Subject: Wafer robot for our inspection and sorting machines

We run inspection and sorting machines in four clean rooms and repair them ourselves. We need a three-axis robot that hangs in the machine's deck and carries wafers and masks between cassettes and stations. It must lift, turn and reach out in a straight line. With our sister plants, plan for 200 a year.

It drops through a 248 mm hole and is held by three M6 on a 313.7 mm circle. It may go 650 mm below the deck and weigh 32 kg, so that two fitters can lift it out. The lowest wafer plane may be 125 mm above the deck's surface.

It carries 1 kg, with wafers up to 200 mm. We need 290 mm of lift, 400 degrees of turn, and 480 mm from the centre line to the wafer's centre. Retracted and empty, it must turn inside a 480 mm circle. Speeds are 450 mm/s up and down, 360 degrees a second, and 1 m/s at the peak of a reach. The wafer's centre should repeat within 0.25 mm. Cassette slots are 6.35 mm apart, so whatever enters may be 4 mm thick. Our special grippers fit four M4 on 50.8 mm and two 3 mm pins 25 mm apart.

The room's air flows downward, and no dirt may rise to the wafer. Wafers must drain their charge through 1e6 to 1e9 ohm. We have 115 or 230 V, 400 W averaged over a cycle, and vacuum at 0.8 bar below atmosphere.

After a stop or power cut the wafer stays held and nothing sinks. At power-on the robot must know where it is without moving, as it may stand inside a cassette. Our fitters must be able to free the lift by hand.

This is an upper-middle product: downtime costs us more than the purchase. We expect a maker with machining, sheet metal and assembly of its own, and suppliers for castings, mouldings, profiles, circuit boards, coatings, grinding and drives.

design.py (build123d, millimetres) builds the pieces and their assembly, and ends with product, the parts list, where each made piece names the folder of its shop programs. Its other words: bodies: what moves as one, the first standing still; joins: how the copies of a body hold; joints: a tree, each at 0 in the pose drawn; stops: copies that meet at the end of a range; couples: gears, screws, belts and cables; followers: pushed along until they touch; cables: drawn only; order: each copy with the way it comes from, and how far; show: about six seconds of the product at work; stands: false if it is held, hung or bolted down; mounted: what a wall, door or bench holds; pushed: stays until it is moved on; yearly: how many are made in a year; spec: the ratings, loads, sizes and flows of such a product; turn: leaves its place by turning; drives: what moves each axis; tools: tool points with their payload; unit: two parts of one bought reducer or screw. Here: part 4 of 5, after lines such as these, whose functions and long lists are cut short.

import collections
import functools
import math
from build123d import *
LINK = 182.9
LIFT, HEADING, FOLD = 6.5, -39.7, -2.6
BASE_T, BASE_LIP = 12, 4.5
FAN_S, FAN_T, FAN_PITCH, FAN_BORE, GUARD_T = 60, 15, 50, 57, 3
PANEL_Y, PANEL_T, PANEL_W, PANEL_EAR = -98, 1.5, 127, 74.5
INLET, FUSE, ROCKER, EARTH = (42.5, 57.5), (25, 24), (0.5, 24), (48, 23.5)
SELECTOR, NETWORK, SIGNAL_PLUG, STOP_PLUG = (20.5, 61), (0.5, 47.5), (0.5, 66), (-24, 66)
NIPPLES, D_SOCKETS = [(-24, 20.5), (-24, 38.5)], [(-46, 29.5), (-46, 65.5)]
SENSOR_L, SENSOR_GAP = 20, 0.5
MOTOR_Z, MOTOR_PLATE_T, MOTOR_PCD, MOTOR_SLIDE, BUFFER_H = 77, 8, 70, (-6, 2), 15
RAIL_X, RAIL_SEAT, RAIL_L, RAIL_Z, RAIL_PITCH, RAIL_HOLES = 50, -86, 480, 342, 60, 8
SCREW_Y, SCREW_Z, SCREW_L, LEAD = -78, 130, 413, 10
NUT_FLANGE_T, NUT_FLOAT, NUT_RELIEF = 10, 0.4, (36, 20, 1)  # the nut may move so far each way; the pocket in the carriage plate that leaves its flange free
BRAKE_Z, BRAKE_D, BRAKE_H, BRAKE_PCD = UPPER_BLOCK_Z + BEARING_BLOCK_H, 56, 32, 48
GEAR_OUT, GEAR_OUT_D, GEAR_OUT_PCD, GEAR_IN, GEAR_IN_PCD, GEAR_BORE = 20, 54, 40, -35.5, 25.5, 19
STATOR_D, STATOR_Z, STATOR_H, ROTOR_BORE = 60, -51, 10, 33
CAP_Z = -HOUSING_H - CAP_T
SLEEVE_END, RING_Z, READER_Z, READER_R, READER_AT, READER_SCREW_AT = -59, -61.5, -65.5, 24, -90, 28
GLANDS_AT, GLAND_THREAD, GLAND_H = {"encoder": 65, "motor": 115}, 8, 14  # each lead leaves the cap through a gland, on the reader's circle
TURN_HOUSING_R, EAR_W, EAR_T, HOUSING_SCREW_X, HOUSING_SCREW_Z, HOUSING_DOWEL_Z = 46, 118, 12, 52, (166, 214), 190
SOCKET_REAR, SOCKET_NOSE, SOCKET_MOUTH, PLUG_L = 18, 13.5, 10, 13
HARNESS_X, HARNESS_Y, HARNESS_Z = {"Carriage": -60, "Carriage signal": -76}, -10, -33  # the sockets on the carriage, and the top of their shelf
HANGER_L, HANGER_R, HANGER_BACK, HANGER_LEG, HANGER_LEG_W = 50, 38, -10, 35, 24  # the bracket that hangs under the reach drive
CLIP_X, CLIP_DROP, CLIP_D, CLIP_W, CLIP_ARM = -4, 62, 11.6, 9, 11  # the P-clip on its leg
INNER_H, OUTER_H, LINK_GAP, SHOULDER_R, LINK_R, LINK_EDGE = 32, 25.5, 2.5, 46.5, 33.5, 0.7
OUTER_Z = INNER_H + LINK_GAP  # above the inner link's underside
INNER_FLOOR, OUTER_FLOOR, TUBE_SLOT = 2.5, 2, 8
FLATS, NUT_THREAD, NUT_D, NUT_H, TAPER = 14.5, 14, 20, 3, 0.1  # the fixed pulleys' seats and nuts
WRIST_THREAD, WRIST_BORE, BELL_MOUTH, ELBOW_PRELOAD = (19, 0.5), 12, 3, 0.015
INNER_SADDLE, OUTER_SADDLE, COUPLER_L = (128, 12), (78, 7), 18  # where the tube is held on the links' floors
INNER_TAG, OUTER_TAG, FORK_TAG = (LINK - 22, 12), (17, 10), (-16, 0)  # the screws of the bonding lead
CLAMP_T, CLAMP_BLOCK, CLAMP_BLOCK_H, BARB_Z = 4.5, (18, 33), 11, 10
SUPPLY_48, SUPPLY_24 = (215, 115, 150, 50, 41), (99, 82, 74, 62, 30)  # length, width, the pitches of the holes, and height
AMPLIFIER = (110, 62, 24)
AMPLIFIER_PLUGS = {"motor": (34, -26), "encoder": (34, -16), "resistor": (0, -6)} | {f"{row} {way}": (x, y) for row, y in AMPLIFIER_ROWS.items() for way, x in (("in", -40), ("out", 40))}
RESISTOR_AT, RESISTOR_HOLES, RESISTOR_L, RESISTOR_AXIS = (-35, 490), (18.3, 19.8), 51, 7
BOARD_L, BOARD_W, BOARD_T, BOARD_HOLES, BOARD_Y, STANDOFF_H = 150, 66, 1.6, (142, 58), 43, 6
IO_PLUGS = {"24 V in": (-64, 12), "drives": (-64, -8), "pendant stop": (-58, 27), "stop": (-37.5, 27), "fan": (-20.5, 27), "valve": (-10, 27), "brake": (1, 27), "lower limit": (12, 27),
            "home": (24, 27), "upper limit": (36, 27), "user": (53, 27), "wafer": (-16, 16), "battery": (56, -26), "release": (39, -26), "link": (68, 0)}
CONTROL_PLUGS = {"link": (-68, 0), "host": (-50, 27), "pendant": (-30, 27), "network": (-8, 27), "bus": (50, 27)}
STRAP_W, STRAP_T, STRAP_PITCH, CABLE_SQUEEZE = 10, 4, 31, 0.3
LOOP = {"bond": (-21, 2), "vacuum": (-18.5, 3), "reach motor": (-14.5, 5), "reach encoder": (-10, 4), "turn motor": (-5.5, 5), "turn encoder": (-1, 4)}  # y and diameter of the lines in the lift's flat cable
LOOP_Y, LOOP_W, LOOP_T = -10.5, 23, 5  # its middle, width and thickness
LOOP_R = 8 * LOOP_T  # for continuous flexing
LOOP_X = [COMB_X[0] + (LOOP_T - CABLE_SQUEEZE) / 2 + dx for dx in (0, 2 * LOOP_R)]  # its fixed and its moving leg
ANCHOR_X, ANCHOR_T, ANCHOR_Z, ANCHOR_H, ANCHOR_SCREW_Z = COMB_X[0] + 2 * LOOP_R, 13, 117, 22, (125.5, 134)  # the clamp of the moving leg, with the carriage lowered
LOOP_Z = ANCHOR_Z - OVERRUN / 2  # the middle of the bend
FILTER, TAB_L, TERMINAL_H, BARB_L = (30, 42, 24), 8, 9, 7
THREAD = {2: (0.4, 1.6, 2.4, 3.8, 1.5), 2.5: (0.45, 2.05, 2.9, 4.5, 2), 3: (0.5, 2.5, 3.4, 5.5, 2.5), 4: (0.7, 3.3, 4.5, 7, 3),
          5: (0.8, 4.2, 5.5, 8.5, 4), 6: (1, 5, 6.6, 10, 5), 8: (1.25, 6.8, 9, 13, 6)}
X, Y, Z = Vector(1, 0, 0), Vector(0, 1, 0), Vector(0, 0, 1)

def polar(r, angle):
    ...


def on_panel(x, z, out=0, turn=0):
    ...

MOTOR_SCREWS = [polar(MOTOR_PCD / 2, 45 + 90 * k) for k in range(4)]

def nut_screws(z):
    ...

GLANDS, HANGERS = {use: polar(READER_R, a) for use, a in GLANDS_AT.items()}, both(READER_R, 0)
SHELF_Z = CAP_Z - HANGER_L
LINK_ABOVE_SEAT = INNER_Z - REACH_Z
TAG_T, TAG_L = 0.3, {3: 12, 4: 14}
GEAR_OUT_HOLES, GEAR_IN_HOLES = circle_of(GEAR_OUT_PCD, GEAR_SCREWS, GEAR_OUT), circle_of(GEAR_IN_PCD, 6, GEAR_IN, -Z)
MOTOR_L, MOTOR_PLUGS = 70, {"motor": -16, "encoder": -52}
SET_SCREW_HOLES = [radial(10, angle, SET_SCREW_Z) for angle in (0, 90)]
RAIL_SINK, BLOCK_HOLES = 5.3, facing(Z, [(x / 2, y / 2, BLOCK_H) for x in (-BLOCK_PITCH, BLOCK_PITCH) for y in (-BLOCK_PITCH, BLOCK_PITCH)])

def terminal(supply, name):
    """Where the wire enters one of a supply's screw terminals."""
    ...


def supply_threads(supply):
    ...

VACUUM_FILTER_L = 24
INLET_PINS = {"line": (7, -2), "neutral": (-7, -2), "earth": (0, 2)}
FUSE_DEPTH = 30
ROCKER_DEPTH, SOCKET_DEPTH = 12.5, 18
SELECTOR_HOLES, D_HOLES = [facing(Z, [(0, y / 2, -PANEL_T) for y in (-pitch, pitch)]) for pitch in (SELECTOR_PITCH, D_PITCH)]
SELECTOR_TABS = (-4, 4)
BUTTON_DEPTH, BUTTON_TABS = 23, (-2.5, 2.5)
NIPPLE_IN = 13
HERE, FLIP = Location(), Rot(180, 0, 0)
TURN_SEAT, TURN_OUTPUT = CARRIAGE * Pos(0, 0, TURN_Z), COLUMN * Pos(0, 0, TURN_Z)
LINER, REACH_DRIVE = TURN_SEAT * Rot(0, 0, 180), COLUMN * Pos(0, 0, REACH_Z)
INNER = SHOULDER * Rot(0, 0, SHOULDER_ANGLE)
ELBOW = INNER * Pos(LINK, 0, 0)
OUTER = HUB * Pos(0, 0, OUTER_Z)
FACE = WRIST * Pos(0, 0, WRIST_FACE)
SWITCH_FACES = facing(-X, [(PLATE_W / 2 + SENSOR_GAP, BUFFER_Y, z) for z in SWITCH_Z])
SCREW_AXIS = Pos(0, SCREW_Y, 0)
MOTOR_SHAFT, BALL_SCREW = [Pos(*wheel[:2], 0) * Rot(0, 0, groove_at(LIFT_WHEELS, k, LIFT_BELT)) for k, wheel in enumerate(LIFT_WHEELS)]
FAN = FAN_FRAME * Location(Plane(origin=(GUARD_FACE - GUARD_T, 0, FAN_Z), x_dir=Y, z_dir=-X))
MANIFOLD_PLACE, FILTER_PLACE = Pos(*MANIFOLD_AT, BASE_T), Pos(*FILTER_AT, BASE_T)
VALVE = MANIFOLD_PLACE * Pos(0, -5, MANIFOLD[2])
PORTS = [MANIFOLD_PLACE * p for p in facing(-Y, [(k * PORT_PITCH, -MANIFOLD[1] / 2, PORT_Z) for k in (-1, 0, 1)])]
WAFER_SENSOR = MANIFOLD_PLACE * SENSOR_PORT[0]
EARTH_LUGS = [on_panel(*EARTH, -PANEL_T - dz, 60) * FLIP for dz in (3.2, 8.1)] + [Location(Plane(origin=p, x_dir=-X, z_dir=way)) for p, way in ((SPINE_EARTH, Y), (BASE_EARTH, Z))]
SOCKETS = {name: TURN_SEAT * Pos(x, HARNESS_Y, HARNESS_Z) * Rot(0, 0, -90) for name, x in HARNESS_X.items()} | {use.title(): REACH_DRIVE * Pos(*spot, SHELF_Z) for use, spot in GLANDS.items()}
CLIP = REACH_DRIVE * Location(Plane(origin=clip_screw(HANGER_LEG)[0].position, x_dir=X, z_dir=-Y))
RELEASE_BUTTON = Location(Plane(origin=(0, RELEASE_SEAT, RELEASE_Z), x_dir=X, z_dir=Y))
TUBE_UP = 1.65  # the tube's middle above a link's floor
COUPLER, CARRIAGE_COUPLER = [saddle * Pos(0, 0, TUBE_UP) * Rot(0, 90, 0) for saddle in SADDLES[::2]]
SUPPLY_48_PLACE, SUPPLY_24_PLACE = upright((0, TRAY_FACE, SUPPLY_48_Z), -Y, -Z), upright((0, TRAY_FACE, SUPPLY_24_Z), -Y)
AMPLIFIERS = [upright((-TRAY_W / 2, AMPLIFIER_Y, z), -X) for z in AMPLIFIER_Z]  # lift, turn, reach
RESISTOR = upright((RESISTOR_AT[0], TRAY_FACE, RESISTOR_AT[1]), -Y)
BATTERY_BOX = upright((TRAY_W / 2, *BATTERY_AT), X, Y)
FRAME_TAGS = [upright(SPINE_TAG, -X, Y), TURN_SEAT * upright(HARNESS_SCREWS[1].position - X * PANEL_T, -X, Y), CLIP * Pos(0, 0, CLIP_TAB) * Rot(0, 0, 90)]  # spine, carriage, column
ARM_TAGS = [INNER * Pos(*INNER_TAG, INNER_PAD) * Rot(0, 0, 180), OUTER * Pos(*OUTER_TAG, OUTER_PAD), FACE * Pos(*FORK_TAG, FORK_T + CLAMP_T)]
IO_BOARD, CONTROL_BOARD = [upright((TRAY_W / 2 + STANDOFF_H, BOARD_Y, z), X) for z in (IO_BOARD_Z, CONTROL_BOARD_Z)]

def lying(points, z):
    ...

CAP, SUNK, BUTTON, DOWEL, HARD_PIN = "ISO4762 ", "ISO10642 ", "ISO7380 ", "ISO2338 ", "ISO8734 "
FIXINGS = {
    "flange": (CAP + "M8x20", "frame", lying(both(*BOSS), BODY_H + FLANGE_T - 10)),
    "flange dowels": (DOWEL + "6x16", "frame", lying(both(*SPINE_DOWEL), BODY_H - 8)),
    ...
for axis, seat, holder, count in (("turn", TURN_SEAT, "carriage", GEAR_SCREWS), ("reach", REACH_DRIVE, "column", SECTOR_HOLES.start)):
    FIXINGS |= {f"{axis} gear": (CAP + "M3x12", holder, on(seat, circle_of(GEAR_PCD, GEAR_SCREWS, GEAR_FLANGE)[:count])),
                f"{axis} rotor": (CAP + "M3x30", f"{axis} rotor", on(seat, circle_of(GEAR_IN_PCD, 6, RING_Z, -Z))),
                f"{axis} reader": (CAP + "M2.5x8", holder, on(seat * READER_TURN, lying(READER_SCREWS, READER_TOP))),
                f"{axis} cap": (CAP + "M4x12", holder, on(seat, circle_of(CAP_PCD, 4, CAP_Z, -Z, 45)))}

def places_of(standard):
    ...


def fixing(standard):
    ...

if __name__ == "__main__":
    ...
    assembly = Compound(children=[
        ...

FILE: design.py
        *[p * fixing("ISO4762 M3x20") for p in places_of("ISO4762 M3x20")],  # Cap screw M3x20
        *[p * fixing("ISO4762 M3x30") for p in places_of("ISO4762 M3x30")],  # Cap screw M3x30
        *[p * fixing("ISO4762 M4x12") for p in places_of("ISO4762 M4x12")],  # Cap screw M4x12
        *[p * fixing("ISO4762 M4x16") for p in places_of("ISO4762 M4x16")],  # Cap screw M4x16
        *[p * fixing("ISO4762 M4x18") for p in places_of("ISO4762 M4x18")],  # Cap screw M4x18
        *[p * fixing("ISO4762 M4x20") for p in places_of("ISO4762 M4x20")],  # Cap screw M4x20
        *[p * fixing("ISO4762 M5x16") for p in places_of("ISO4762 M5x16")],  # Cap screw M5x16
        *[p * fixing("ISO4762 M5x20") for p in places_of("ISO4762 M5x20")],  # Cap screw M5x20
        *[p * fixing("ISO4762 M5x25") for p in places_of("ISO4762 M5x25")],  # Cap screw M5x25
        *[p * fixing("ISO4762 M5x30") for p in places_of("ISO4762 M5x30")],  # Cap screw M5x30
        *[p * fixing("ISO4762 M5x40") for p in places_of("ISO4762 M5x40")],  # Cap screw M5x40
        *[p * fixing("ISO4762 M6x20") for p in places_of("ISO4762 M6x20")],  # Cap screw M6x20
        *[p * fixing("ISO4762 M8x20") for p in places_of("ISO4762 M8x20")],  # Cap screw M8x20
        *[p * fixing("ISO10642 M2.5x6") for p in places_of("ISO10642 M2.5x6")],  # Countersunk screw M2.5x6
        *[p * fixing("ISO10642 M2.5x8") for p in places_of("ISO10642 M2.5x8")],  # Countersunk screw M2.5x8
        *[p * fixing("ISO10642 M3x8") for p in places_of("ISO10642 M3x8")],  # Countersunk screw M3x8
        *[p * fixing("ISO10642 M3x10") for p in places_of("ISO10642 M3x10")],  # Countersunk screw M3x10
        *[p * fixing("ISO10642 M3x22") for p in places_of("ISO10642 M3x22")],  # Countersunk screw M3x22
        *[p * fixing("ISO10642 M4x8") for p in places_of("ISO10642 M4x8")],  # Countersunk screw M4x8
        *[p * fixing("ISO10642 M4x10") for p in places_of("ISO10642 M4x10")],  # Countersunk screw M4x10
        *[p * fixing("ISO10642 M4x12") for p in places_of("ISO10642 M4x12")],  # Countersunk screw M4x12
        *[p * fixing("ISO10642 M5x20") for p in places_of("ISO10642 M5x20")],  # Countersunk screw M5x20
        *[p * fixing("ISO7380 M3x4") for p in places_of("ISO7380 M3x4")],  # Button screw M3x4
        *[p * fixing("ISO7380 M3x5") for p in places_of("ISO7380 M3x5")],  # Button screw M3x5
        *[p * fixing("ISO7380 M3x6") for p in places_of("ISO7380 M3x6")],  # Button screw M3x6
        *[p * fixing("ISO7380 M3x8") for p in places_of("ISO7380 M3x8")],  # Button screw M3x8
        *[p * fixing("ISO7380 M4x6") for p in places_of("ISO7380 M4x6")],  # Button screw M4x6
        *[p * fixing("ISO7380 M4x8") for p in places_of("ISO7380 M4x8")],  # Button screw M4x8
        *[p * fixing("ISO7380 M4x10") for p in places_of("ISO7380 M4x10")],  # Button screw M4x10
        *[p * fixing("ISO7380 M4x16") for p in places_of("ISO7380 M4x16")],  # Button screw M4x16
        *[p * fixing("ISO4026 M3x8") for p in places_of("ISO4026 M3x8")],  # Set screw M3x8
        *[p * fixing("ISO4026 M4x5") for p in places_of("ISO4026 M4x5")],  # Set screw M4x5
        *[p * fixing("ISO2338 3x8") for p in places_of("ISO2338 3x8")],  # Dowel 3x8
        *[p * fixing("ISO2338 3x10") for p in places_of("ISO2338 3x10")],  # Dowel 3x10
        *[p * fixing("ISO2338 5x16") for p in places_of("ISO2338 5x16")],  # Dowel 5x16
        *[p * fixing("ISO2338 6x16") for p in places_of("ISO2338 6x16")],  # Dowel 6x16
        *[p * fixing("ISO8734 4x12") for p in places_of("ISO8734 4x12")],  # Hardened pin 4x12
        *[p * fixing("ISO8734 5x14") for p in places_of("ISO8734 5x14")],  # Hardened pin 5x14
    ])


# ================================================================ cables
def via(body, *points, frame=HERE):
    return [(body, (frame * Pos(p)).position) for p in points]


def bent(d, corners):
    """The points and directions of a cable that is bent at its corners, to BEND diameters."""
    runs = [(b[1] - a[1]).normalized() for a, b in zip(corners, corners[1:])]
    through = [(*corners[0], runs[0])]
    for (body, p), u, v in zip(corners[1:], runs, runs[1:]):
        half = math.radians(u.get_angle(v)) / 2
        r = BEND * d
        through += [(body, p - u * r * math.tan(half), u), (body, p + (v - u).normalized() * r * (1 / math.cos(half) - 1), (u + v).normalized()), (body, p + v * r * math.tan(half), v)]
    return through + [(*corners[-1], runs[-1])]


def cable(d, finish, *stretches):
    through = [point for stretch in stretches for point in (bent(d, stretch) if len(stretch[0]) == 2 else stretch)]
    return {"d": d, "finish": finish, "through": [[body, [round(v, 2) for v in p], [round(v, 3) for v in way]] for body, p, way in through]}


BEND = 3.5
BROWN, BLUE, GREEN, RED, BLACK, GREY, ORANGE, TUBING = [f"{colour} plastic" for colour in ("brown", "blue", "green", "red", "black", "grey", "orange", "white")]


def fixed_cable(d, finish, *corners):
    return cable(d, finish, via("frame", *corners))


def twin(*corners):
    """A red and a black lead side by side."""
    return [fixed_cable(1.2, colour, *[Vector(p) + Vector(0, side, -side) * 0.45 for p in corners]) for colour, side in ((RED, 1), (BLACK, -1))]


def at(frame, *point):
    return (frame * Pos(*point)).position


def supply_wire(supply, name, z):
    """Down or up into a supply's terminal, from height z."""
    end = at(SUPPLY_24_PLACE if supply == SUPPLY_24 else SUPPLY_48_PLACE, *terminal(supply, name))
    return [(end.X, end.Y, z), end]


def into_board(board, plug, x, dy=0, up=0):
    end = at(board, *(IO_PLUGS if board == IO_BOARD else CONTROL_PLUGS)[plug], BOARD_T + up) + Y * dy
    return [(x, end.Y, end.Z), end]


def by_lane(board, plug, x, y, z):
    """From height z along a lane beside the boards, and into a plug."""
    last = into_board(board, plug, x)
    return [(x, y, z), (x, y, last[0][2]), *last]


def amplifier_plug(k, plug):
    x, y = AMPLIFIER_PLUGS[plug]
    return at(AMPLIFIERS[k], x + (6 if plug.endswith("out") else -6), y, AMPLIFIER[2] + 4.5)


def from_amplifier(k, plug, name):
    start = amplifier_plug(k, plug)
    return [start, start - Z * 13, (LOOP_X[0], LOOP[name][0], start.Z - 44)]


def from_panel(socket, z, y, *lane):
    return [at(on_panel(*socket), 0, 0, -SOCKET_DEPTH), (socket[0], -42, z), (64, -42, z), (64, y, z), *by_lane(*lane, 135)]


def tail(tag, m):
    """Where the bonding lead is soldered to a tag."""
    return at(tag, TAG_L[m] - 0.5, 0, TAG_T)


def in_the_loop(name, finish, above):
    """One line of the flat cable: down through the comb, round the bend that rolls up at half the carriage's speed, through the anchor, and out to its plug or coupler."""
    (y, d), (fixed_x, moving_x), z = LOOP[name], LOOP_X, LOOP_Z + LIFT / 2
    end = at(CARRIAGE_COUPLER, 0, 0, -COUPLER_L / 2) if name == "vacuum" else at(SOCKETS["Carriage signal" if "encoder" in name else "Carriage"], 0, 0, -SOCKET_NOSE - PLUG_L)
    over = ANCHOR_Z + STRAP_W + BEND * d + LIFT
    return cable(d, finish, via("frame", *above, (fixed_x, y, z)), [("frame", Vector(fixed_x + LOOP_R, y, z - LOOP_R), X)],
                 via("carriage", (moving_x, y, z), (moving_x, y, over), (end.X, y, over), (end.X, y, end.Z)))


LANES = {"turn motor": (-9, 6, 26), "reach motor": (-15, 12, 32), "turn encoder": (-9, 18, 38), "reach encoder": (-19, 23, 44)}  # y at the socket, height of the arch, y of the way down
LANE_X = -52


def from_socket(name):
    """Out of the top of a socket on the carriage, over, and down between the turn housing and the tray."""
    y, top, lane = LANES[name]
    x, round_the_tray = (HARNESS_X["Carriage signal"], [(LANE_X - 1, 4, top)]) if "encoder" in name else (HARNESS_X["Carriage"] + 3, [])
    return [(x, y, HARNESS_Z + SOCKET_REAR), (x, y, top), *round_the_tray, (LANE_X, lane, top), (LANE_X, lane, CAP_Z)]


def turn_lead(use, finish):
    """From a socket on the carriage up through the turn drive's gland."""
    low, (*way, (x, y, _)) = CAP_Z - GLAND_H - BEND * LOOP_T, from_socket(f"turn {use}")
    return cable(LOOP[f"turn {use}"][1], finish, via("carriage", *way, (x, y, low), (*GLANDS[use], low), (*GLANDS[use], READER_Z), frame=TURN_SEAT))


def in_the_cap(body, seat):
    """From the glands, the three phases fan out to the winding, and the encoder's lead runs round to its reader."""
    spot, motor, encoder = lambda r, angle, z: (*polar(r, angle), z), GLANDS_AT["motor"], GLANDS_AT["encoder"]
    ways = [[spot(READER_R, motor + aside, READER_Z), spot(READER_R, motor + aside, READER_Z + rise), spot(26.5, motor + on, STATOR_Z - 4.5)] for aside, rise, on in ((-4, 5, -25), (0, 6.5, 18), (4, 3.5, 35))]
    lead = [spot(READER_R, encoder, READER_Z), spot(READER_R, encoder, READER_Z + 6.5), spot(27.5, 25, READER_Z + 4.5), spot(27.5, -15, READER_Z + 2), spot(25, READER_AT + 37, READER_Z + 2)]
    return [cable(1.6, colour, via(body, *way, frame=seat)) for colour, way in zip((ORANGE, ORANGE, ORANGE, GREY), [*ways, lead])]


BUNDLE = {"reach motor": (0, 2, -111), "reach encoder": (0, -2.5, -111), "vacuum": (-3, -0.65, -115.5), "bond": (2.6, -0.8, -106.5)}  # outward and sideways in the bundle, and the height of its way to the liner
COIL_FROM, COIL_TURNS, COIL_STEPS = 160, 2, 24


def coil(name):
    """Nearly two loose turns in the column, from the liner to the clip, take up the turn axis."""
    out, aside, _ = BUNDLE[name]
    z0, clip = at(TURN_SEAT, 0, 0, GEAR_OUT + 12).Z, at(CLIP, -CLIP_ARM, -CLIP_W / 2, CLIP_D / 2)
    sweep = math.degrees(math.atan2(clip.Y, clip.X)) - COIL_FROM + 360 * COIL_TURNS

    def middle(t):
        r, angle = math.hypot(clip.X, clip.Y) * math.sin(math.pi / 2 * min(t / 0.3, 1)) ** 2, COIL_FROM + sweep * t * t * (3 - 2 * t)
        return Vector(*polar(r, angle), z0 + (clip.Z - z0) * (t + 0.1 * math.sin(math.tau * t))), Vector(*polar(1, angle))

    def point(t):
        way = (middle(t + 1e-4)[0] - middle(t - 1e-4)[0]).normalized()
        side = way.cross(middle(t)[1]).normalized()
        return middle(t)[0] + side.cross(way) * out + side * aside

    return [("carriage" if t < 0.5 else "column", point(t), (point(t + 1e-3) - point(t - 1e-3)).normalized()) for t in [k / COIL_STEPS for k in range(COIL_STEPS + 1)]]


def up_the_column(name, finish, below, beyond):
    """The four lines rise as a bundle through the liner, coil, and pass the clip on the column's bracket."""
    d, turns, low = LOOP[name][1], coil(name), at(TURN_SEAT, 0, 0, BUNDLE[name][2]).Z
    first, last = turns[0][1], turns[-1][1]
    lane, foot = [Vector(p.X, p.Y, low) for p in (below[-1], first)]
    return cable(d, finish, via("carriage", *below[:-1], lane, foot + (lane - foot) / 5, foot + Z * 11, first), turns[1:-1], via("column", last, last + Z * (CLIP_W + 7)) + beyond)


def reach_lead(use, finish):
    """From a socket on the carriage to its plug under the reach drive."""
    plug = SOCKETS[use.title()] * Pos(0, 0, -SOCKET_NOSE - PLUG_L)
    return up_the_column(f"reach {use}", finish, [at(TURN_SEAT, *p) for p in from_socket(f"reach {use}")], via("column", (0, 0, -7), (0, 0, 0), frame=plug))


LINE_X, BOND_Y = 2.4, 2.7  # the tube and the bonding lead keep so far to one side in the shoulder tube and the posts
SHELF_IN_LINK = SHELF_Z - LINK_ABOVE_SEAT
TO_LINER = [at(CARRIAGE_COUPLER, 0, 0, COUPLER_L / 2), *[at(TURN_SEAT, -TURN_HOUSING_R - TUBE_UP, y, -43) for y in (LOOP["vacuum"][0], 9, 9)]]
OVER_SHOULDER = (via("column", (-LINE_X, 0, SHELF_IN_LINK - 10), frame=INNER)
                 + via("inner link", (-LINE_X, 0, INNER_H - 3.5), (42, INNER_SADDLE[1], INNER_H - 3.5), (72, INNER_SADDLE[1], INNER_FLOOR + TUBE_UP), frame=INNER)
                 + via("inner link", (0, 0, -COUPLER_L / 2), frame=COUPLER))
ALONG_THE_ARM = (via("inner link", (0, 0, COUPLER_L / 2), (0, 0, COUPLER_L / 2 + 5), frame=COUPLER) + via("inner link", *[(x, 0, INNER_FLOOR + TUBE_UP) for x in (154, LINK + LINE_X)], frame=INNER)
                 + via("outer link", at(ELBOW, LINE_X, 0, OUTER_Z + OUTER_H - 3.7))
                 + via("outer link", (24, 3, OUTER_H - 3.7), *[(x, y, OUTER_FLOOR + TUBE_UP) for x, y in ((60, OUTER_SADDLE[1]), (122, OUTER_SADDLE[1]), (148, 0), (LINK + 4, 0))], frame=OUTER)
                 + via("hand", (-1, 0, BARB_Z), (CLAMP_BLOCK[0] - BARB_L, 0, BARB_Z), frame=FACE))
SPINE_BOND, CARRIAGE_BOND, COLUMN_BOND, INNER_BOND, OUTER_BOND, FORK_BOND = [tail(tag, 4) for tag in FRAME_TAGS] + [tail(tag, 3) for tag in ARM_TAGS]
ARM_BONDS = [
    via("column", COLUMN_BOND, COLUMN_BOND + Z * 30) + via("column", (-1, BOND_Y, SHELF_IN_LINK - 10), frame=INNER)
    + via("inner link", (-1, BOND_Y, INNER_H - 3.5), *[(x, INNER_SADDLE[1] + BOND_Y, z) for x, z in ((42, INNER_H - 3.5), (72, 8), (138, 8))], frame=INNER) + via("inner link", INNER_BOND),
    via("inner link", INNER_BOND) + via("inner link", (151, -BOND_Y, 7.5), *[(x, -BOND_Y, INNER_FLOOR + 1) for x in (157, LINK)], frame=INNER)
    + via("outer link", (0, BOND_Y, OUTER_H - 3.7), (OUTER_TAG[0] + TAG_L[3], OUTER_TAG[1], OUTER_H - 3.7), frame=OUTER) + via("outer link", OUTER_BOND),
    via("outer link", OUTER_BOND) + via("outer link", *[(x, OUTER_TAG[1], 7.5) for x in (40, 122)], *[(x, BOND_Y, OUTER_FLOOR + 1) for x in (148, LINK - 1)], frame=OUTER) + via("hand", FORK_BOND)]
LINE, NEUTRAL, GROUND = [at(on_panel(*INLET, turn=90), *pin, -16 - TAB_L) for pin in INLET_PINS.values()]
FUSE_IN, FUSE_OUT = [at(on_panel(*FUSE), x, 0, -FUSE_DEPTH - TAB_L) for x in (3, -3)]
ROCKER_IN, ROCKER_OUT = [at(on_panel(*ROCKER), x, 0, -ROCKER_DEPTH - TAB_L) for x in (7, 0)]

FILTER_IN, FILTER_OUT = [[at(FILTER_PLACE, x, side * (FILTER[1] / 2 + TAB_L), FILTER[2] - 6) for x in (-10, 10)] for side in (-1, 1)]
STUD, BOND, TO_SPINE, TO_BASE = [[at(lug, x, 0, 2.2) for x in (13.5, 23)] for lug in EARTH_LUGS]
TAGS = [[at(RESISTOR, side * (RESISTOR_L / 2 + out), 0, RESISTOR_AXIS) for out in (0, 10)] for side in (-1, 1)]
SELECTOR_LEADS = [at(on_panel(*SELECTOR), 0, y, -12 - TAB_L) for y in SELECTOR_TABS]
MAINS = (("line", BROWN), ("neutral", BLUE), ("earth", GREEN))

# Supply rails, and what hangs on them
#   115 or 230 V, 6.3 A: inlet, fuse, switch and filter (brown, blue) to both supplies. At 115 V the selector bridges the motor supply's two link terminals (black).
#     Earth (green): inlet to the panel's stud, and from there to the supplies on their bare tray, to the spine and to the base plate.
#     Earth points, threads and countersinks are kept free of anodising, so that their screws earth flange, strip and covers; only 48 V and less reaches carriage and arm.
#   48 V, 12.5 A, 25 A for 5 s, motor supply: by 2.5 mm2 (red, black) and 32 A plugs straight to the three amplifiers in a chain, each 10 A, 20 A peak.
#     All axes at full speed draw 10 A at their rated loads and at most 24 A at their peaks.
#     Amplifier 1: lift motor (6 A, 18 A peak) and its encoder. Amplifiers 2 and 3: turn and reach motors (5.5 A, 15 A peak; the reach limited to 18 N m) and their encoders,
#     through the lift's flat cable and the carriage's two plugs; the reach drive has two more in the column. The motors' contacts bear 20 A. Each amplifier feeds its encoder with 5 V.
#     Going down, the lift gives back 45 W: the chopper of amplifier 3 burns it in the braking resistor.
#   3.6 V, battery box: by a diode and a resistor on the IO board, and the stop cable, to the encoders' turn counters, so that each axis knows its place at power-on and needs no homing.
#   24 V, 2.2 A, logic supply: IO board, which drives brake (0.3 A), valve and fan and reads the lift's three switches, the wafer sensor and the signal socket;
#     by the link on to the control board, with host, pendant and network sockets; by the bus cable on to the amplifiers' logic.
#   Stop: two channels, through the stop socket and the pendant's button. Either one drops its relay at once, which stays out: the brake closes, the controller loses READY,
#     and the amplifiers brake on a ramp of 0.16 s; 0.25 s after the stop a second relay takes the torque off, and the amplifiers short their motors.
#     Brake and run input need all four force-guided relays in. Only the release of the reset button restarts, and only if all four have dropped.
#     While they are out, the button in the rear strip opens the brake as long as it is held, and the carriage sinks slowly on its shorted motor or is lifted by hand;
#     without mains, 24 V on two pins of the stop socket does the same.
#   Static: a bonding lead (green) runs from the spine through the flat cable and every joint, by a tag on the carriage, the column and each link, to a bare thread in the fork.
#     The fork's coats are dissipative, so that the wafer drains through 1e6 to 1e9 ohm.
#   Vacuum: the valve holds the wafer when it has no current; with current it vents the fork through the lower nipple and its filter.
CABLES = [
    fixed_cable(2, BROWN, LINE, LINE + Y * 23, FUSE_IN + Y * 9, FUSE_IN),
    fixed_cable(2, BROWN, FUSE_OUT, FUSE_OUT + Y * 9, ROCKER_IN + Y * 26.5, ROCKER_IN),
    fixed_cable(2, BROWN, ROCKER_OUT, ROCKER_OUT + Y * 35.5, (54, -42, 24), FILTER_IN[0] - Y * 15, FILTER_IN[0]),
    fixed_cable(2, BLUE, NEUTRAL, NEUTRAL + Y * 12, (59, -55, 26), (59, -20, 26), FILTER_IN[1] - Y * 13, FILTER_IN[1]),
    fixed_cable(2, GREEN, GROUND, GROUND + Y * 8, (58, -66, 57), STUD[1] + Y * 14, *STUD[::-1]),
    fixed_cable(2, GREEN, *STUD, (59, -70, 36), (50, -30, 30), (50, 8, 42), (46, 70, 50), (46, 70, 134), (0, 70, 134), *supply_wire(SUPPLY_24, "earth", 134)),
    fixed_cable(2, GREEN, *BOND, (60, -68, 42), (56, -52, 19), *TO_SPINE[::-1]),
    fixed_cable(2, GREEN, *BOND, (57, -68, 39), (53, -52, 14.2), *TO_BASE[::-1]),
    *[fixed_cable(2, colour, tab, tab + Y * 8, (tab.X, tab.Y + 8, z), (supply_wire(SUPPLY_24, name, z)[0][0], 69, z), *supply_wire(SUPPLY_24, name, z))
      for (name, colour), tab, z in zip(MAINS, FILTER_OUT, (125, 129.5))],
    *[fixed_cable(2, colour, *supply_wire(SUPPLY_24, name, 140)[::-1], *supply_wire(SUPPLY_48, name, 162)) for name, colour in MAINS],
    *[fixed_cable(2, BLACK, tab, tab + Y * 14, (52, -32, z), (x, 77, z), (x, 77, up), *supply_wire(SUPPLY_48, name, up))
      for tab, name, x, z, up in zip(SELECTOR_LEADS, ("115 V link", "115 V return"), (63, 67), (50, 54), (152, 157))],
    *[fixed_cable(3, colour, *supply_wire(SUPPLY_48, name, z)[::-1], (-56, 87, z), *[amplifier_plug(0, "power in") + Vector(0, dy, dz) for dz in (z - amplifier_plug(0, "power in").Z, 0)])
      for colour, name, z, dy in ((RED, "plus", 154, 2), (BLACK, "minus", 149, -2))],
    *[fixed_cable(2, colour, *supply_wire(SUPPLY_24, name, z)[::-1], (supply_wire(SUPPLY_24, name, z)[0][0], 70, z), (64, 70, z), (100, 29 + dy, z), *into_board(IO_BOARD, "24 V in", 100, dy, 9))
      for colour, name, z, dy in ((RED, "plus", 139, -2.5), (BLACK, "minus", 143, 2.5))],
    fixed_cable(4, GREY, *into_board(IO_BOARD, "drives", 94)[::-1], (94, 57, 120), amplifier_plug(0, "stop in") - Z * 56, amplifier_plug(0, "stop in")),
    *[fixed_cable(d, colour, *[amplifier_plug(n, f"{row} {way}") + Y * dy for n, way in ((k, "out"), (k + 1, "in"))])
      for row, d, colour, dy in (("power", 3, RED, 2), ("power", 3, BLACK, -2), ("bus", 4, GREY, 0), ("stop", 4, GREY, 0)) for k in (0, 1)],
    *[fixed_cable(1.6, colour, *start, (*start[-1][:2], 567), *[at(AMPLIFIERS[2], x, AMPLIFIER_PLUGS["resistor"][1] + dy, AMPLIFIER[2] + out) for x, out in ((85, 16), (0, 16), (0, 9))])
      for colour, start, dy in ((BLACK, [*TAGS[0], tuple(TAGS[0][1] - X * 19)], 2), (RED, [tuple(TAGS[1][0])], -2))],
    fixed_cable(4, GREY, *into_board(CONTROL_BOARD, "bus", 94)[::-1], (94, 16, 562), (78, 66, 562), (-66, 66, 562), amplifier_plug(2, "bus out") + Z * 34, amplifier_plug(2, "bus out")),
    fixed_cable(4, GREY, *into_board(IO_BOARD, "link", 86)[::-1], *into_board(CONTROL_BOARD, "link", 86)),
    *[fixed_cable(4, GREY, *from_panel(*way)) for way in (
        (D_SOCKETS[0], 36, 6, CONTROL_BOARD, "host", 96, -14), (NETWORK, 44, 0, CONTROL_BOARD, "network", 106, -14), (SIGNAL_PLUG, 57, -4, IO_BOARD, "user", 91, -14),
        (STOP_PLUG, 64, -8, IO_BOARD, "stop", 86, -14), (D_SOCKETS[1], 71, -12, CONTROL_BOARD, "pendant", 101, -14), (D_SOCKETS[1], 50, -12, IO_BOARD, "pendant stop", 91, -19))],
    *twin(at(FAN, 0, -FAN_S / 2, FAN_T / 2), at(FAN, 0, -FAN_S / 2 - 10, FAN_T / 2), (88, 12, 110), *by_lane(IO_BOARD, "fan", 82, 4, 150)),
    *twin(at(VALVE, 0, 0, 34), at(VALVE, 0, 0, 49), (-62, 58, 78), (82, 58, 78), *by_lane(IO_BOARD, "valve", 82, 0, 150)),
    fixed_cable(2, BLACK, at(WAFER_SENSOR, 0, 0, 2.5) + Z * 4.5, at(WAFER_SENSOR, 0, 0, 2.5) + Z * 36, (-80, 62, 74), (82, 62, 74), *by_lane(IO_BOARD, "wafer", 88, 42, 160)),
    *twin(at(BATTERY_BOX, 19, 0, 12) - Z * 9, at(BATTERY_BOX, 19, 0, 12) - Z * 16, (85, 69, 490), *into_board(IO_BOARD, "battery", 85)),
    *[fixed_cable(1.2, colour, tab, tab - Y * 8, (tab.X, tab.Y - 8, z), (70, 78, z), (88, 55 + dy, z), *[Vector(p) + Z * dy for p in by_lane(IO_BOARD, "release", 88, 55 + dy, z)[1:]])
      for colour, z, dy, tab in zip((RED, BLACK), (556, 554), (-0.75, 0.75), [at(RELEASE_BUTTON, x, 0, -BUTTON_DEPTH) for x in BUTTON_TABS])],
    *twin(at(SCREW_AXIS, *polar(BRAKE_D / 2, 28), BRAKE_Z + 30), (65, -65, BRAKE_Z + 30), (65, -18, BRAKE_Z + 30), *by_lane(IO_BOARD, "brake", 88.5, -4, 560)),
    *[fixed_cable(3, GREY, at(face, 0, 0, -SENSOR_L), at(face, 0, 0, -SENSOR_L - 11), (100, -26, face.position.Z), *by_lane(IO_BOARD, plug, x, -6, z))
      for face, plug, x, z in zip(SWITCH_FACES, ("lower limit", "home", "upper limit"), (93.5, 98.5, 103.5), (170, 185, 540))],
    fixed_cable(5, ORANGE, amplifier_plug(0, "motor"), amplifier_plug(0, "motor") - Z * 150, *[(x, 40, MOTOR_Z + MOTOR_PLUGS["motor"]) for x in (-60, -10)]),
    fixed_cable(4, GREY, amplifier_plug(0, "encoder"), amplifier_plug(0, "encoder") - Z * 140, (-72, 50, 62), *[(x, 42, MOTOR_Z + MOTOR_PLUGS["encoder"]) for x in (-50, -10)]),
    *[in_the_loop(f"{axis} {plug}", colour, from_amplifier(k, plug, f"{axis} {plug}")) for k, axis in ((1, "turn"), (2, "reach")) for plug, colour in (("motor", ORANGE), ("encoder", GREY))],
    in_the_loop("vacuum", TUBING, [at(PORTS[0], 0, 0, VACUUM_FILTER_L), (-89, -26, 18), (-97, -40, 40), (-97, -52, 80), (-97, -52, 350), (LOOP_X[0], LOOP["vacuum"][0], 350)]),
    in_the_loop("bond", GREEN, [SPINE_BOND, (LOOP_X[0], LOOP["bond"][0], SPINE_BOND.Z)]),
    *[lead(use, colour) for lead in (turn_lead, reach_lead) for use, colour in (("motor", ORANGE), ("encoder", GREY))],
    *[cable(LOOP[f"reach {use}"][1], colour, via("column", *[(*GLANDS[use], z) for z in (SHELF_Z + SOCKET_REAR, READER_Z)], frame=REACH_DRIVE)) for use, colour in (("motor", ORANGE), ("encoder", GREY))],
    *in_the_cap("carriage", TURN_SEAT), *in_the_cap("column", REACH_DRIVE),
    cable(2, GREEN, via("carriage", *[at(SOCKETS["Carriage"], -9, 3, SOCKET_REAR + up) for up in (0, 12.5)], CARRIAGE_BOND + Vector(-1, 0, 7.5), CARRIAGE_BOND)),
    up_the_column("bond", GREEN, [CARRIAGE_BOND, CARRIAGE_BOND + Vector(-2, 1.5, -15), CARRIAGE_BOND + Vector(-2, 1.5, -30)], via("column", COLUMN_BOND)),
    *[cable(1.2, GREEN, way) for way in ARM_BONDS],
    up_the_column("vacuum", TUBING, TO_LINER, OVER_SHOULDER),
    cable(3, TUBING, ALONG_THE_ARM),
    *[fixed_cable(3, TUBING, at(on_panel(*nipple), 0, 0, -NIPPLE_IN), (nipple[0], y, nipple[1]), corner, at(port, 0, 0, length + run), at(port, 0, 0, length))
      for nipple, y, corner, port, length, run in zip(NIPPLES, (-52, -62), ((-46, -40, 17), (-58, -31, 24)), PORTS[:0:-1], (VACUUM_FILTER_L, BARB_L), (7, 20))],
    fixed_cable(3.5, "yellow plastic", (-61, PANEL_Y - 3.5, 3), (-6, PANEL_Y - 8, 1.8), (36, PANEL_Y - 6, 1.8)),
]

# ================================================================ product
KINDS = {"ISO4762": "Cap screw", "ISO10642": "Countersunk screw", "ISO7380": "Button screw", "ISO4026": "Set screw", "ISO2338": "Dowel", "ISO8734": "Hardened pin"}


def name_of(standard):
    kind, size = standard.split()
    return f"{KINDS[kind]} {size}"


def fixed(what):
    """The copies of one entry of FIXINGS."""
    standard, _, places = FIXINGS[what]
    before = sum(len(FIXINGS[other][2]) for other in list(FIXINGS)[:list(FIXINGS).index(what)] if FIXINGS[other][0] == standard)
    return copies(name_of(standard), *range(before + 1, before + len(places) + 1))


def copies(name, *numbers):
    return [f"{name}-{k}" for k in numbers]


def one(*names):
    return [f"{name}-1" for name in names]


def axis_of(place):
    return (place * Pos(0, 0, 1)).position - place.position


def put(what, way=Z, travel=40):
    return {"put": [what] if isinstance(what, str) else what, "from": [round(v, 4) for v in way], "travel": travel}


def screw_in(*entries, travel=None):
    """One step for each direction in which these screws or pins go in."""
    steps = {}
    for what in entries:
        for copy, place in zip(fixed(what), FIXINGS[what][2]):
            steps.setdefault(tuple(round(v, 4) + 0 for v in axis_of(place)), []).append(copy)
    length = max(float(FIXINGS[what][0].split("x")[1]) for what in entries)
    return [put(names, way, travel or length + 1) for way, names in steps.items()]


def group(name, first, *steps):
    return {"group": name, "steps": [{"put": first}, *steps]}


def threads(places, m, length, pitch=None, male=False):
    return [{"male": male, "d": m, "pitch": pitch or THREAD[m][0], "from": [round(v, 3) for v in p.position], "to": [round(v, 3) for v in (p * Pos(0, 0, -length)).position]} for p in places]


def thread(m, top, length, pitch=None, male=False):
    return threads([Pos(0, 0, top)], m, length, pitch, male)


def bought(name, material, finish, grams, *tapped_holes):
    return {"bought": name, "material": material, "finish": finish, "grams": grams} | ({"threads": [t for some in tapped_holes for t in some]} if tapped_holes else {})


MADE = {
    ("aluminium 6063-T6", "aluminium"): ["Spine", "Rear strip"],
    ("aluminium 6061-T6", "aluminium"): ["Flange", "Base plate", "Corner block", "Manifold", "Lower bearing block", "Bearing cap", "Upper bearing block", "Nut bracket", "Carriage plate",
                                         "Motor plate", "Turn housing", "Reach housing", "Motor cap", "Column foot", "Column", "Inner link", "Outer link", "Shoulder pulley", "Elbow hub",
                                         "Post pulley", "Idler roller", "Wrist pulley", "Wrist flange", "Fork clamp", "Reach stop", "Cable comb", "Cable anchor", "Cable strap"],
    ("aluminium 6061-T6", "#3a3b40 paint"): ["Wrist housing"],
    ("aluminium 7075-T6", "#27456b paint"): ["Fork"],
    ("aluminium 7075-T6", "aluminium"): ["Drag ring"],
    ("aluminium 5052-H32", "aluminium"): ["Left cover", "Right cover", "Tray", "Fan bracket", "Inner lid", "Outer lid"],
    ("stainless steel 304", "stainless steel"): ["Panel", "Channel cover", "Carriage bracket", "Column bracket"],
    ("stainless steel 303", "stainless steel"): ["Screw spacer", "Rotor sleeve", "Shoulder tube", "Elbow post", "Elbow spacer", "Eccentric", "Wrist post"],
    ("acetal (POM)", "white plastic"): ["Cable liner"],
    ("FR4", "green plastic"): ["IO board", "Control board"],
}
GEAR, TORQUE_MOTOR = "strain wave reducer, hollow unit 17, 50 to 1, 16 N m, bore 19, output pilot 54 x 3", "frameless torque motor 60 x 10, bore 33, 0.5 N m, 48 V"
ENCODER, SCREW_SET = "absolute magnetic ring encoder 41 x 19, 17 bit, with a battery-backed 16 bit turn counter, 5 V", "ball screw and nut 16 x 10, thread 413 long, ends machined and flange tapped to drawing, 10.8 kN"
GUIDE, SERVO = "profile rail and carriage 15, standard, 480 long, 11.4 kN", "servo motor 60 mm, 48 V 200 W, 0.64 N m, 17 bit multi-turn absolute encoder"
BRAKE, AXIAL_FAN = "spring-applied brake 1 N m, 24 V, bore 8, with flange", "axial fan 60 x 60 x 15, 24 V 2 W, 28 m3/h"
THRUST, CROSSED = "angular contact ball bearing 7001, 12 x 28 x 8", "crossed roller bearing 20 x 36 x 8, 3.1 kN"
ANGULAR = "angular contact ball bearing 71803, 17 x 26 x 5"
POWER_PAIR, SIGNAL_PAIR = "keyed latching connector pair with panel lock, JST VL, 6.2 mm pitch, 20 A contacts", "keyed latching connector pair with panel lock, Micro-Fit, 3 mm pitch, 5 A contacts"
CONNECTORS = {"Carriage": (POWER_PAIR, 8, 9), "Carriage signal": (SIGNAL_PAIR, 16, 3.5), "Motor": (POWER_PAIR, 4, 5), "Encoder": (SIGNAL_PAIR, 8, 2)}  # series, ways, and grams of each half
BOUGHT = {
    "Gear housing": bought(GEAR, "alloy steel", "grey steel", 680),
    "Gear output": bought(GEAR, "bearing steel", "bright steel", 200, threads(GEAR_OUT_HOLES, 3, 4.5)),
    "Gear input": bought(GEAR, "alloy steel", "bright steel", 120, threads(GEAR_IN_HOLES, 3, 4.5)),
    "Stator": bought(TORQUE_MOTOR, "laminated silicon steel and copper", "copper", 138),
    "Rotor": bought(TORQUE_MOTOR, "steel ring with neodymium magnets", "nickel", 54),
    "Encoder ring": bought(ENCODER, "stainless steel", "black steel", 20),
    "Encoder reader": bought(ENCODER, "glass-epoxy board", "green plastic", 4),
    "Ball screw": bought(SCREW_SET, "bearing steel", "bright steel", 640, thread(12, SCREW_Z - 18, 12, 1, True)),
    "Ball nut": bought(SCREW_SET, "bearing steel", "grey steel", 241, threads(nut_screws(0), 5, NUT_FLANGE_T)),
    "Rail": bought(GUIDE, "bearing steel", "ground steel", 696),
    "Rail block": bought(GUIDE, "bearing steel", "ground steel", 180, threads(BLOCK_HOLES, 4, 5)),
    "Lift motor": bought(SERVO, "aluminium and steel", "black paint", 820, threads(lying(MOTOR_SCREWS, 0), 4, 9)),
    "Lift motor shaft": bought(SERVO, "steel", "bright steel", 27),
    "Brake": bought(BRAKE, "mild steel S235", "zinc steel", 350),
    "Brake disc": bought(BRAKE, "steel hub, aluminium disc with linings", "black linings", 25),
    "Brake key": bought("parallel key DIN 6885 B 2 x 2 x 8", "steel C45", "steel", 0.3),
    "Circlip": bought("shaft circlip DIN 471 10 x 1", "spring steel", "black steel", 0.4) | {"flexible": True},
    "Lift pulley": bought("timing pulley HTD 3M, 30 teeth, 9 mm belt, bore 10", "aluminium 6061", "aluminium", 23, threads(SET_SCREW_HOLES, 4, 5)),
    "Lift belt": bought("timing belt HTD 246-3M-9", "rubber CR", "black rubber", 6),
    "Inner belt": bought("timing belt AT5-565, 113 teeth, 14 wide, high-flex steel cord", "TPU", "#d9d2b0 plastic", 26),
    "Outer belt": bought("timing belt AT3-501, 167 teeth, 8 wide, steel cord", "TPU", "#d9d2b0 plastic", 9),
    "Thrust bearing outer ring": bought(THRUST, "bearing steel", "ground steel", 14),
    "Thrust bearing inner ring": bought(THRUST, "bearing steel", "ground steel", 7),
    "Elbow bearing outer ring": bought(ANGULAR, "bearing steel", "ground steel", 5.3),
    "Elbow bearing inner ring": bought(ANGULAR, "bearing steel", "ground steel", 2.7),
    "Wrist bearing outer ring": bought(CROSSED, "bearing steel", "ground steel", 23.6),
    "Wrist bearing inner ring": bought(CROSSED, "bearing steel", "ground steel", 16.4),
    **{f"{name} {ring} ring": {"bought": f"BEARING {size}"} for name, size in (("Floating bearing", 6000), ("Thin bearing", 6803), ("Idler", 6803)) for ring in ("inner", "outer")},
    "Screw lock nut": {"bought": "ISO4035 M12x1"},
    "Pulley nut": bought("slotted round lock nut M14x1, 20 wide, 3 thick", "stainless steel", "stainless steel", 3.5, thread(NUT_THREAD, NUT_H, NUT_H, 1)),
    "Wrist nut": bought("slotted round lock nut M19x0.5, 24 wide, 3 thick", "stainless steel", "stainless steel", 3.7, thread(WRIST_THREAD[0], NUT_H, NUT_H, WRIST_THREAD[1])),
    "Buffer": bought("rubber buffer mount 15 x 15 M4, stud 10 mm and tapped hole", "rubber NR", "black rubber", 7.6, thread(4, 0, 10, male=True)),
    "Pillar": bought("male-female hexagon standoff M5 x 65 + 8, 8 across flats", "steel", "zinc steel", 30, thread(5, 0, 8, male=True), thread(5, MOTOR_Z - BASE_T, 10)),
    "Board standoff": {"bought": "STANDOFF M3x8"},
    "Clinch nut": {"bought": "CLINCH M3", "material": "hardened stainless steel", "finish": "stainless steel"},  # the grade for stainless sheet, as the panel is 304
    **{f"{name} {half}": bought(f"{series}, {ways} ways", "pa66", "white plastic" if series == POWER_PAIR else "black plastic", grams)
       for name, (series, ways, grams) in CONNECTORS.items() for half in ("socket", "plug")},
    "Cable gland": bought("miniature brass cable gland M8 x 1.25, cable 3.5 to 5 mm", "brass", "nickel", 7, thread(GLAND_THREAD, 0, 5, male=True)),
    "Hanger": bought("male-female hexagon standoff M4 x 50 + 6, 7 across flats", "steel", "zinc steel", 16, thread(4, 0, 6, male=True), thread(4, HANGER_L, 8)),
    "Grommet": bought("open grommet for a 12 hole in 1.5 sheet, bore 9", "rubber CR", "black rubber", 0.5),
    "Cable clip": bought("rubber-lined P-clip DIN 3016-1, for 8 to 9 mm, band 9 wide", "stainless steel", "stainless steel", 3),
    "Clip nut": {"bought": "ISO10511 M4"},
    **{f"Solder tag M{m}": bought(f"solder tag M{m}, straight", "brass, tinned", "tin", grams) for m, grams in ((3, 0.1), (4, 0.15))},
    "Release button": bought("panel push button 12 mm, momentary, flush, 2 A", "stainless steel 304", "stainless steel", 5.8, thread(12, 0, 12, 0.75, True)),
    "Release button nut": bought("hex lock nut M12x0.75, 14 across flats, 3 high", "brass", "nickel", 1.1, thread(12, 3, 3, 0.75)),
    "Release label": bought("self-adhesive label 40 x 20 x 0.2, printed: BELT BROKEN? PROP THE ARM BEFORE PRESSING", "polyester", "yellow plastic", 0.2),
    "Stop sleeve": bought("polyurethane buffer sleeve 4.5 x 9 x 5, 90 Shore A", "TPU", "orange plastic", 0.3),
    "Elbow bush": bought("flanged plastic bush 8 x 10 x 10, flange 15 x 1", "acetal (POM)", "white plastic", 0.6),
    "Wrist bush": bought("flanged plastic bush 10 x 12 x 25, flange 18 x 1", "acetal (POM)", "white plastic", 1.4),
    "Cable tie": bought("cable tie 2.5 x 100, nylon, 80 N", "pa66", "white plastic", 0.3) | {"flexible": True},
    "Tube coupler": bought("barbed coupler for 3 mm tube", "brass", "nickel", 0.6),
    "Cable saddle": bought("self-adhesive cable clip 15 x 8, for 3 mm", "pa66", "white plastic", 0.4),
    "Wrist washer": {"bought": "ISO7089 M2.5"},
    "Earth lock washer": bought("spring lock washer M4, DIN 127 B, 4.1 x 7.6 x 0.9", "spring steel", "zinc steel", 0.2),
    "Jack screw": bought("jack screw for D-subminiature connectors, M3", "brass", "nickel", 0.9, thread(3, 0, 5, male=True)),
    "Motor washer": {"bought": "ISO7089 M4"},
    "Inlet nut": {"bought": "ISO4032 M3"},
    "Earth nut": {"bought": "ISO4032 M4"},
    "Nipple nut": {"bought": "ISO4035 M5"},
    "Switch nut": {"bought": "ISO4035 M5x0.5"},
    "Fork seal": {"bought": "ORING 4x1.5"},
    "Fuse holder nut": bought("hex lock nut M12x1, 15 across flats, 2.5 high", "pa6", "black plastic", 0.4, thread(12, 2.5, 2.5, 1)),
    "Mains inlet": bought("IEC appliance inlet C14, 10 A, screwed, 4.8 mm tabs", "pa6", "black plastic", 12),
    "Fuse holder": bought("panel fuse holder 5 x 20 with fuse T 6.3 A 250 V", "pa6", "black plastic", 7, thread(12, 0, 12, 1, True)),
    "Mains switch": bought("rectangular rocker switch 21 x 15, cut-out 19.2 x 13, 1-pole, 10 A", "pa66", "black plastic", 4),
    "Voltage selector": bought("voltage selector slide switch 115/230 V, 10 A", "pa66", "black plastic", 6, threads(SELECTOR_HOLES, 3, 2.5)),
    "Network socket": bought("shielded RJ45 panel socket, snap-in", "pa66", "nickel", 6),
    "Signal socket": bought("12-way panel socket, 3 mm pitch, snap-in", "pa66", "black plastic", 4),
    "Stop socket": bought("8-way panel socket, 4.2 mm pitch, snap-in", "pa66", "#e4dfbd plastic", 5),
    "Host plug": bought("D-subminiature plug, 9-way, with M3 nuts", "steel", "nickel", 7, threads(D_HOLES, 3, 3)),
    "Pendant socket": bought("D-subminiature socket, 9-way, with M3 nuts", "steel", "brass", 7, threads(D_HOLES, 3, 3)),
    "Hose nipple": bought("bulkhead hose nipple M5", "brass", "nickel", 3, thread(5, 0, 7, male=True)),
    "Earth terminal": bought("crimp ring terminal M4, 1.5-2.5 mm2", "copper", "tin", 1),
    "Fan": bought(AXIAL_FAN, "pbt, glass-filled", "black plastic", 24),
    "Fan rotor": bought(AXIAL_FAN, "pbt, glass-filled", "black plastic", 17),
    "Fan guard": bought("fan guard 60 x 60", "pa6", "black plastic", 5),
    "Mains filter": bought("mains filter 250 V 10 A, potted", "pbt", "black plastic", 65),
    "Motor supply": bought("enclosed power supply 48 V 600 W, 12.5 A, 25 A for 5 s, with 115 V link terminals, 215 x 115 x 41", "aluminium", "aluminium", 980, threads(supply_threads(SUPPLY_48), 4, 4.5)),
    "Logic supply": bought("enclosed power supply 24 V 50 W, 2.2 A, 99 x 82 x 30", "aluminium", "aluminium", 230, threads(supply_threads(SUPPLY_24), 3, 2.5)),
    "Servo amplifier": bought("servo amplifier 48 V, 10 A, 20 A peak, CAN, with brake chopper, quick stop, two-channel safe torque off and dynamic brake", "aluminium", "#30507c paint", 170),
    "Battery box": bought("encoder battery box with a 3.6 V AA primary cell and lead", "abs", "black plastic", 28),
    "Braking resistor": bought("wirewound resistor 22 ohm 25 W in an aluminium housing", "aluminium", "brass", 14),
    "Inductive switch": bought("inductive proximity switch M5 x 0.5, 24 V, 1 mm on all metals", "stainless steel", "stainless steel", 3, thread(5, 0, SENSOR_L, 0.5, True)),
    "Vacuum valve": bought("3/2 solenoid valve for vacuum, normally open, 24 V 1 W, with base seal", "pps", "black plastic", 18),
    "Vacuum filter": bought("screw-in vacuum filter M3, 10 micron", "pc", "white plastic", 2, thread(3, 0, 3, male=True)),
    "Barb": bought("barbed fitting M3 for 3 mm tube", "brass", "nickel", 0.6, thread(3, 0, 3, male=True)),
    "Wafer sensor": bought("vacuum sensor M3, 0 to -100 kPa, 24 V", "stainless steel", "black plastic", 3, thread(3, 0, 3, male=True)),
    **{name_of(standard): {"bought": standard, "finish": "stainless steel"} for standard, _, _ in FIXINGS.values() if not standard.startswith(HARD_PIN)},
    **{name_of(f"{HARD_PIN}{d}x{length}"): bought(f"hardened dowel pin {d} m6 x {length}, steel, ISO 8734", "hardened steel, 60 HRC", "ground steel", grams)
       for d, length, grams in ((4, 12, 1.2), (5, 14, 2.2))},
}


def connectors(half, *names):
    return one(*[f"{name} {half}" for name in names])


def glands(k):
    return copies("Cable gland", 2 * k - 1, 2 * k)


def drive_parts(k, *names):
    return copies("Gear housing", k) + copies("Stator", k) + copies("Encoder reader", k) + copies("Motor cap", k) + glands(k) + connectors("socket", *names) + connectors("plug", *names)


def rotor_parts(k):
    return copies("Gear input", k) + copies("Rotor", k) + copies("Rotor sleeve", k) + copies("Encoder ring", k)


BODIES = {
    "frame": one("Spine"),
    "fan rotor": one("Fan rotor"),
    "lift motor": one("Lift motor shaft", "Lift pulley"),
    "ball screw": one("Ball screw", "Screw spacer", "Screw lock nut", "Floating bearing inner ring", "Circlip", "Brake key", "Brake disc") + copies("Thrust bearing inner ring", 1, 2) + ["Lift pulley-2"],
    "carriage": one("Carriage plate", "Ball nut", "Nut bracket", "Turn housing", "Cable liner", "Cable tie", "Cable anchor", "Carriage bracket") + copies("Rail block", 1, 2, 3, 4) + copies("Buffer", 3, 4)
    + ["Cable strap-2", "Solder tag M4-2", "Tube coupler-2", "Cable saddle-3"] + drive_parts(1, *HARNESS_X),
    "turn rotor": rotor_parts(1),
    "drag ring": one("Drag ring"),
    "column": one("Column", "Column foot", "Gear output", "Reach housing", "Reach stop", "Shoulder tube", "Shoulder pulley", "Pulley nut", "Thin bearing inner ring", "Stop sleeve")
    + one("Column bracket", "Grommet", "Cable clip", "Clip nut") + copies("Hanger", 1, 2) + ["Solder tag M4-3"] + drive_parts(2, "Motor", "Encoder"),
    "reach rotor": rotor_parts(2),
    "inner link": one("Inner link", "Inner lid", "Inner belt", "Thin bearing outer ring", "Elbow post", "Elbow bush", "Elbow spacer", "Post pulley", "Eccentric", "Cable saddle", "Tube coupler")
    + ["Gear output-2", "Pulley nut-2", "Stop sleeve-2", "Solder tag M3-1"] + copies("Elbow bearing inner ring", 1, 2) + copies("Idler inner ring", 1, 2),
    "inner idler": one("Idler roller") + copies("Idler outer ring", 1, 2),
    "outer link": one("Outer link", "Outer lid", "Outer belt", "Elbow hub", "Wrist post", "Wrist bush", "Wrist bearing inner ring", "Wrist nut") + ["Eccentric-2", "Cable saddle-2", "Solder tag M3-2"]
    + copies("Elbow bearing outer ring", 1, 2) + copies("Idler inner ring", 3, 4),
    "outer idler": copies("Idler outer ring", 3, 4),
    "hand": one("Wrist pulley", "Wrist bearing outer ring", "Wrist flange", "Fork", "Channel cover", "Fork clamp", "Fork seal", "Wrist housing") + ["Barb-2", "Solder tag M3-3"] + copies("Wrist washer", *range(1, 7)),
}


def hinge(name, parent, place, moves=None, **more):
    return {"name": name, "type": "hinge", "on": parent, "moves": moves or name, "at": list(place.position), "axis": list(axis_of(place))} | more


def bearing(name, k):
    return [f"{name} inner ring-{k}", f"{name} outer ring-{k}"]


def drive_steps(axis, k, housing, tube, *pin):
    """One rotary drive, built on the bench. The cap slides home along the motor's cable; then its gland is tightened, and the contacts go into their socket."""
    return [group(f"{axis} rotor", copies("Rotor sleeve", k), put(f"Rotor-{k}", -Z)),
            group(f"{axis} cap", copies("Motor cap", k), *pin, put(glands(k), -Z), put(f"Encoder reader-{k}"), *screw_in(f"{axis} reader")),
            group(f"{axis} drive", [housing], put(f"Stator-{k}", Z, 60), put(copies("Gear housing", k) + copies("Gear output", k) + copies("Gear input", k)), *screw_in(f"{axis} gear"),
                  put(f"@{axis} rotor", -Z), put(f"Encoder ring-{k}", -Z), *screw_in(f"{axis} rotor"), put(f"@{axis} cap", -Z), *screw_in(f"{axis} cap"),
                  put(tube, -Z, 125), *screw_in(f"{axis} tube"))]


def switch_steps(k):
    return [put(f"Inductive switch-{k}", -axis_of(SWITCH_FACES[k - 1]), 16), put(f"Switch nut-{k}", -axis_of(SWITCH_FACES[k - 1]), 8)]


def earth_steps(k):
    return [put(f"{piece}-{k}", axis_of(EARTH_LUGS[k - 1]), 15) for piece in ("Earth terminal", "Earth lock washer")]


def idler_steps(name, k, *roller):
    return [group(name, copies("Eccentric", k), put(bearing("Idler", 2 * k - 1)), put(bearing("Idler", 2 * k)), *roller), put(f"@{name}"), *screw_in(name)]


ORDER = [
    {"put": one("Spine")},
    group("panel", one("Panel"), put(copies("Clinch nut", 1, 2, 3, 4), Y), put(one("Mains inlet", "Fuse holder", "Mains switch", "Network socket", "Signal socket", "Stop socket") + copies("Hose nipple", 1, 2), -Y),
          put(one("Voltage selector", "Host plug", "Pendant socket"), Y), *screw_in("inlet", "selector", "earth"), put(copies("Jack screw", 1, 2, 3, 4), -Y, 10),
          put(copies("Inlet nut", 1, 2) + copies("Nipple nut", 1, 2) + one("Fuse holder nut", "Earth nut"), Y), *earth_steps(1), put("Earth nut-2", Y), *earth_steps(2), put("Earth nut-3", Y)),
    {"put": ["@panel"], "path": [[0, 10, 0], [0, 0, -100]]}, *screw_in("panel ears"), *earth_steps(3), *screw_in("spine earth"),
    put(copies("Rail", 1, 2), Y, 80), *screw_in("rails"), put(copies("Rail block", 1, 2, 3, 4), Z, RAIL_L),
    group("fixed end", one("Lower bearing block"), put(bearing("Thrust bearing", 1)), put(bearing("Thrust bearing", 2)), put("Bearing cap-1"), *screw_in("bearing cap")),
    group("ball screw", one("Ball screw", "Ball nut"), put("Nut bracket-1", Z, SCREW_L), put("@fixed end", -Z, 60), put("Screw spacer-1", -Z), put("Screw lock nut-1", -Z),
          put("Lift pulley-2", -Z), *screw_in("screw pulley"), put(bearing("Floating bearing", 1)), put("Circlip-1", -axis_of(BALL_SCREW * Rot(0, 90, 0)), 15), put("Upper bearing block-1"),
          put("Brake key-1", axis_of(BALL_SCREW * Rot(0, 90, 0)), 4), put(one("Brake", "Brake disc")), *screw_in("brake")),
    put("@ball screw", Y, 120), *screw_in("bearing blocks"),
    group("carriage plate", one("Carriage plate"), put(copies("Buffer", 3, 4)), *screw_in("housing dowels"), put("Cable anchor-1", Y), *screw_in("cable anchor")),
    put("@carriage plate", Y, 80), *screw_in("rail blocks", "nut bracket"),
    {"put": fixed("ball nut"), "path": [[0, 0, 65], [0, 120, 0]]},  # through the plate's upper notch; the nut is tightened last, with the carriage near the fixed bearings
    group("lift motor", one("Lift motor", "Lift motor shaft"), put("Lift pulley-1"), *screw_in("motor pulley"), put("Motor plate-1"), put(copies("Motor washer", 1, 2, 3, 4)),
          *screw_in("lift motor"), put(copies("Buffer", 1, 2))),
    group("valve", one("Manifold"), put(copies("Vacuum filter", 1, 2) + one("Barb"), -Y, 10), put("Wafer sensor-1", -X, 10), put("Vacuum valve-1"), *screw_in("valve")),
    group("fan bracket", one("Fan bracket"), put(copies("Clinch nut", 5, 6, 7, 8), axis_of(FAN))),
    group("base", one("Base plate"), put(copies("Pillar", 1, 2, 3, 4)), put("@lift motor", Z, 90), *screw_in("motor plate"), put("@valve"), put("@fan bracket"), put("Mains filter-1"),
          *earth_steps(4), *screw_in("fan bracket", "mains filter", "manifold", "base earth"), put(one("Fan", "Fan rotor"), -axis_of(FAN)), put("Fan guard-1", -axis_of(FAN)), *screw_in("fan")),
    put("@base", -Z, 120), *screw_in("base"), *screw_in("panel foot"),
    {"put": one("Lift belt"), "in_place": "threaded"},  # an endless belt, worked over the pulleys' flanges with the motor slid in
    *switch_steps(1), *switch_steps(2), *switch_steps(3),
    put("Cable comb-1", -X), *screw_in("cable comb"), put(copies("Cable strap", 1, 2) + ["Solder tag M4-1"], -X, 20), *screw_in("cable strap", "anchor strap", "spine tag"),
    *drive_steps("turn", 1, "Turn housing-1", "Cable liner-1"),
    *drive_steps("reach", 2, "Reach housing-1", "Shoulder tube-1", *screw_in("tube pin")),
    group("column bracket", one("Column bracket"), put("Grommet-1", Z, 6), put(connectors("socket", "Motor", "Encoder"))),
    group("plugged reach drive", ["@reach drive"], put(copies("Hanger", 1, 2), -Z), put("@column bracket", -Z), *screw_in("column bracket"), put(connectors("plug", "Motor", "Encoder"), -Z, 12),
          *screw_in("clip"), *[put(copy, axis_of(CLIP), 15) for copy in ("Cable clip-1", "Solder tag M4-3", "Clip nut-1")]),
    group("column foot", one("Column foot"), put(fixed("stop pin"), -Z, 12), put("Stop sleeve-1", -Z, 8)),
    group("column", ["@turn drive"], *screw_in("fixed pin", "turn dowel"), put("Drag ring-1"), put("@column foot"), *screw_in("column foot"),
          {"put": one("Cable tie"), "in_place": "tied"}, put("Column-1"), *screw_in("column"), put("@plugged reach drive", Z, 220), *screw_in("reach housing"), put("Reach stop-1"), *screw_in("reach stop", "reach dowel")),
    put("@column", Y, 150), *screw_in("turn housing", travel=110),
    group("carriage bracket", one("Carriage bracket"), put(connectors("socket", *HARNESS_X))),
    put("Tube coupler-2", -X), put("Cable saddle-3", -X), put("@carriage bracket", -X), put("Solder tag M4-2", -X), *screw_in("carriage bracket"), put(connectors("plug", *HARNESS_X), -Z, 12),
    group("flange", one("Flange"), put("Corner block-1", -Z), *screw_in("corner block")),
    *screw_in("flange dowels"), put("@flange", Z, 110), *screw_in("flange"),

    group("inner link", one("Inner link"), put(bearing("Thin bearing", 1)), put("Elbow post-1"), *screw_in("elbow post"), put("Tube coupler-1"), put("Cable saddle-1"),
          put("Solder tag M3-1"), *screw_in("inner tag"), put(fixed("reach pin"), -Z, 12), put("Stop sleeve-2", -Z, 8)),
    group("shoulder pulley", one("Shoulder pulley"), *screw_in("shoulder pulley", travel=31)),
    put("@inner link"), *screw_in("inner link"), put("@shoulder pulley"), put("Pulley nut-1"),
    group("elbow hub", one("Elbow hub"), put(bearing("Elbow bearing", 1), -Z), put("Elbow spacer-1"), put(bearing("Elbow bearing", 2))),  # with the spacer that was ground to this hub
    put("Inner belt-1"), put("@elbow hub", Z, 50), *idler_steps("inner idler", 1, put("Idler roller-1")), put("Inner lid-1"), *screw_in("inner lid"),
    group("wrist post", one("Wrist post"), put("Wrist bush-1", -Z)),
    group("outer link", one("Outer link"), put("@wrist post"), put("Cable saddle-2"), *screw_in("wrist post"), put("Solder tag M3-2"), *screw_in("outer tag")),
    put("@outer link"), *screw_in("outer link"), put("Post pulley-1"), put("Pulley nut-2"), put("Elbow bush-1"),
    put("Outer belt-1"), put("Wrist pulley-1"), put(bearing("Wrist bearing", 1)), put("Wrist nut-1"), *idler_steps("outer idler", 2),
    put("Wrist flange-1"), put(copies("Wrist washer", *range(1, 7))), *screw_in("wrist flange"), put("Outer lid-1"), *screw_in("outer lid"), *screw_in("fork dowels"),
    group("fork", one("Fork"), put("Channel cover-1", -Z)), put("@fork"),
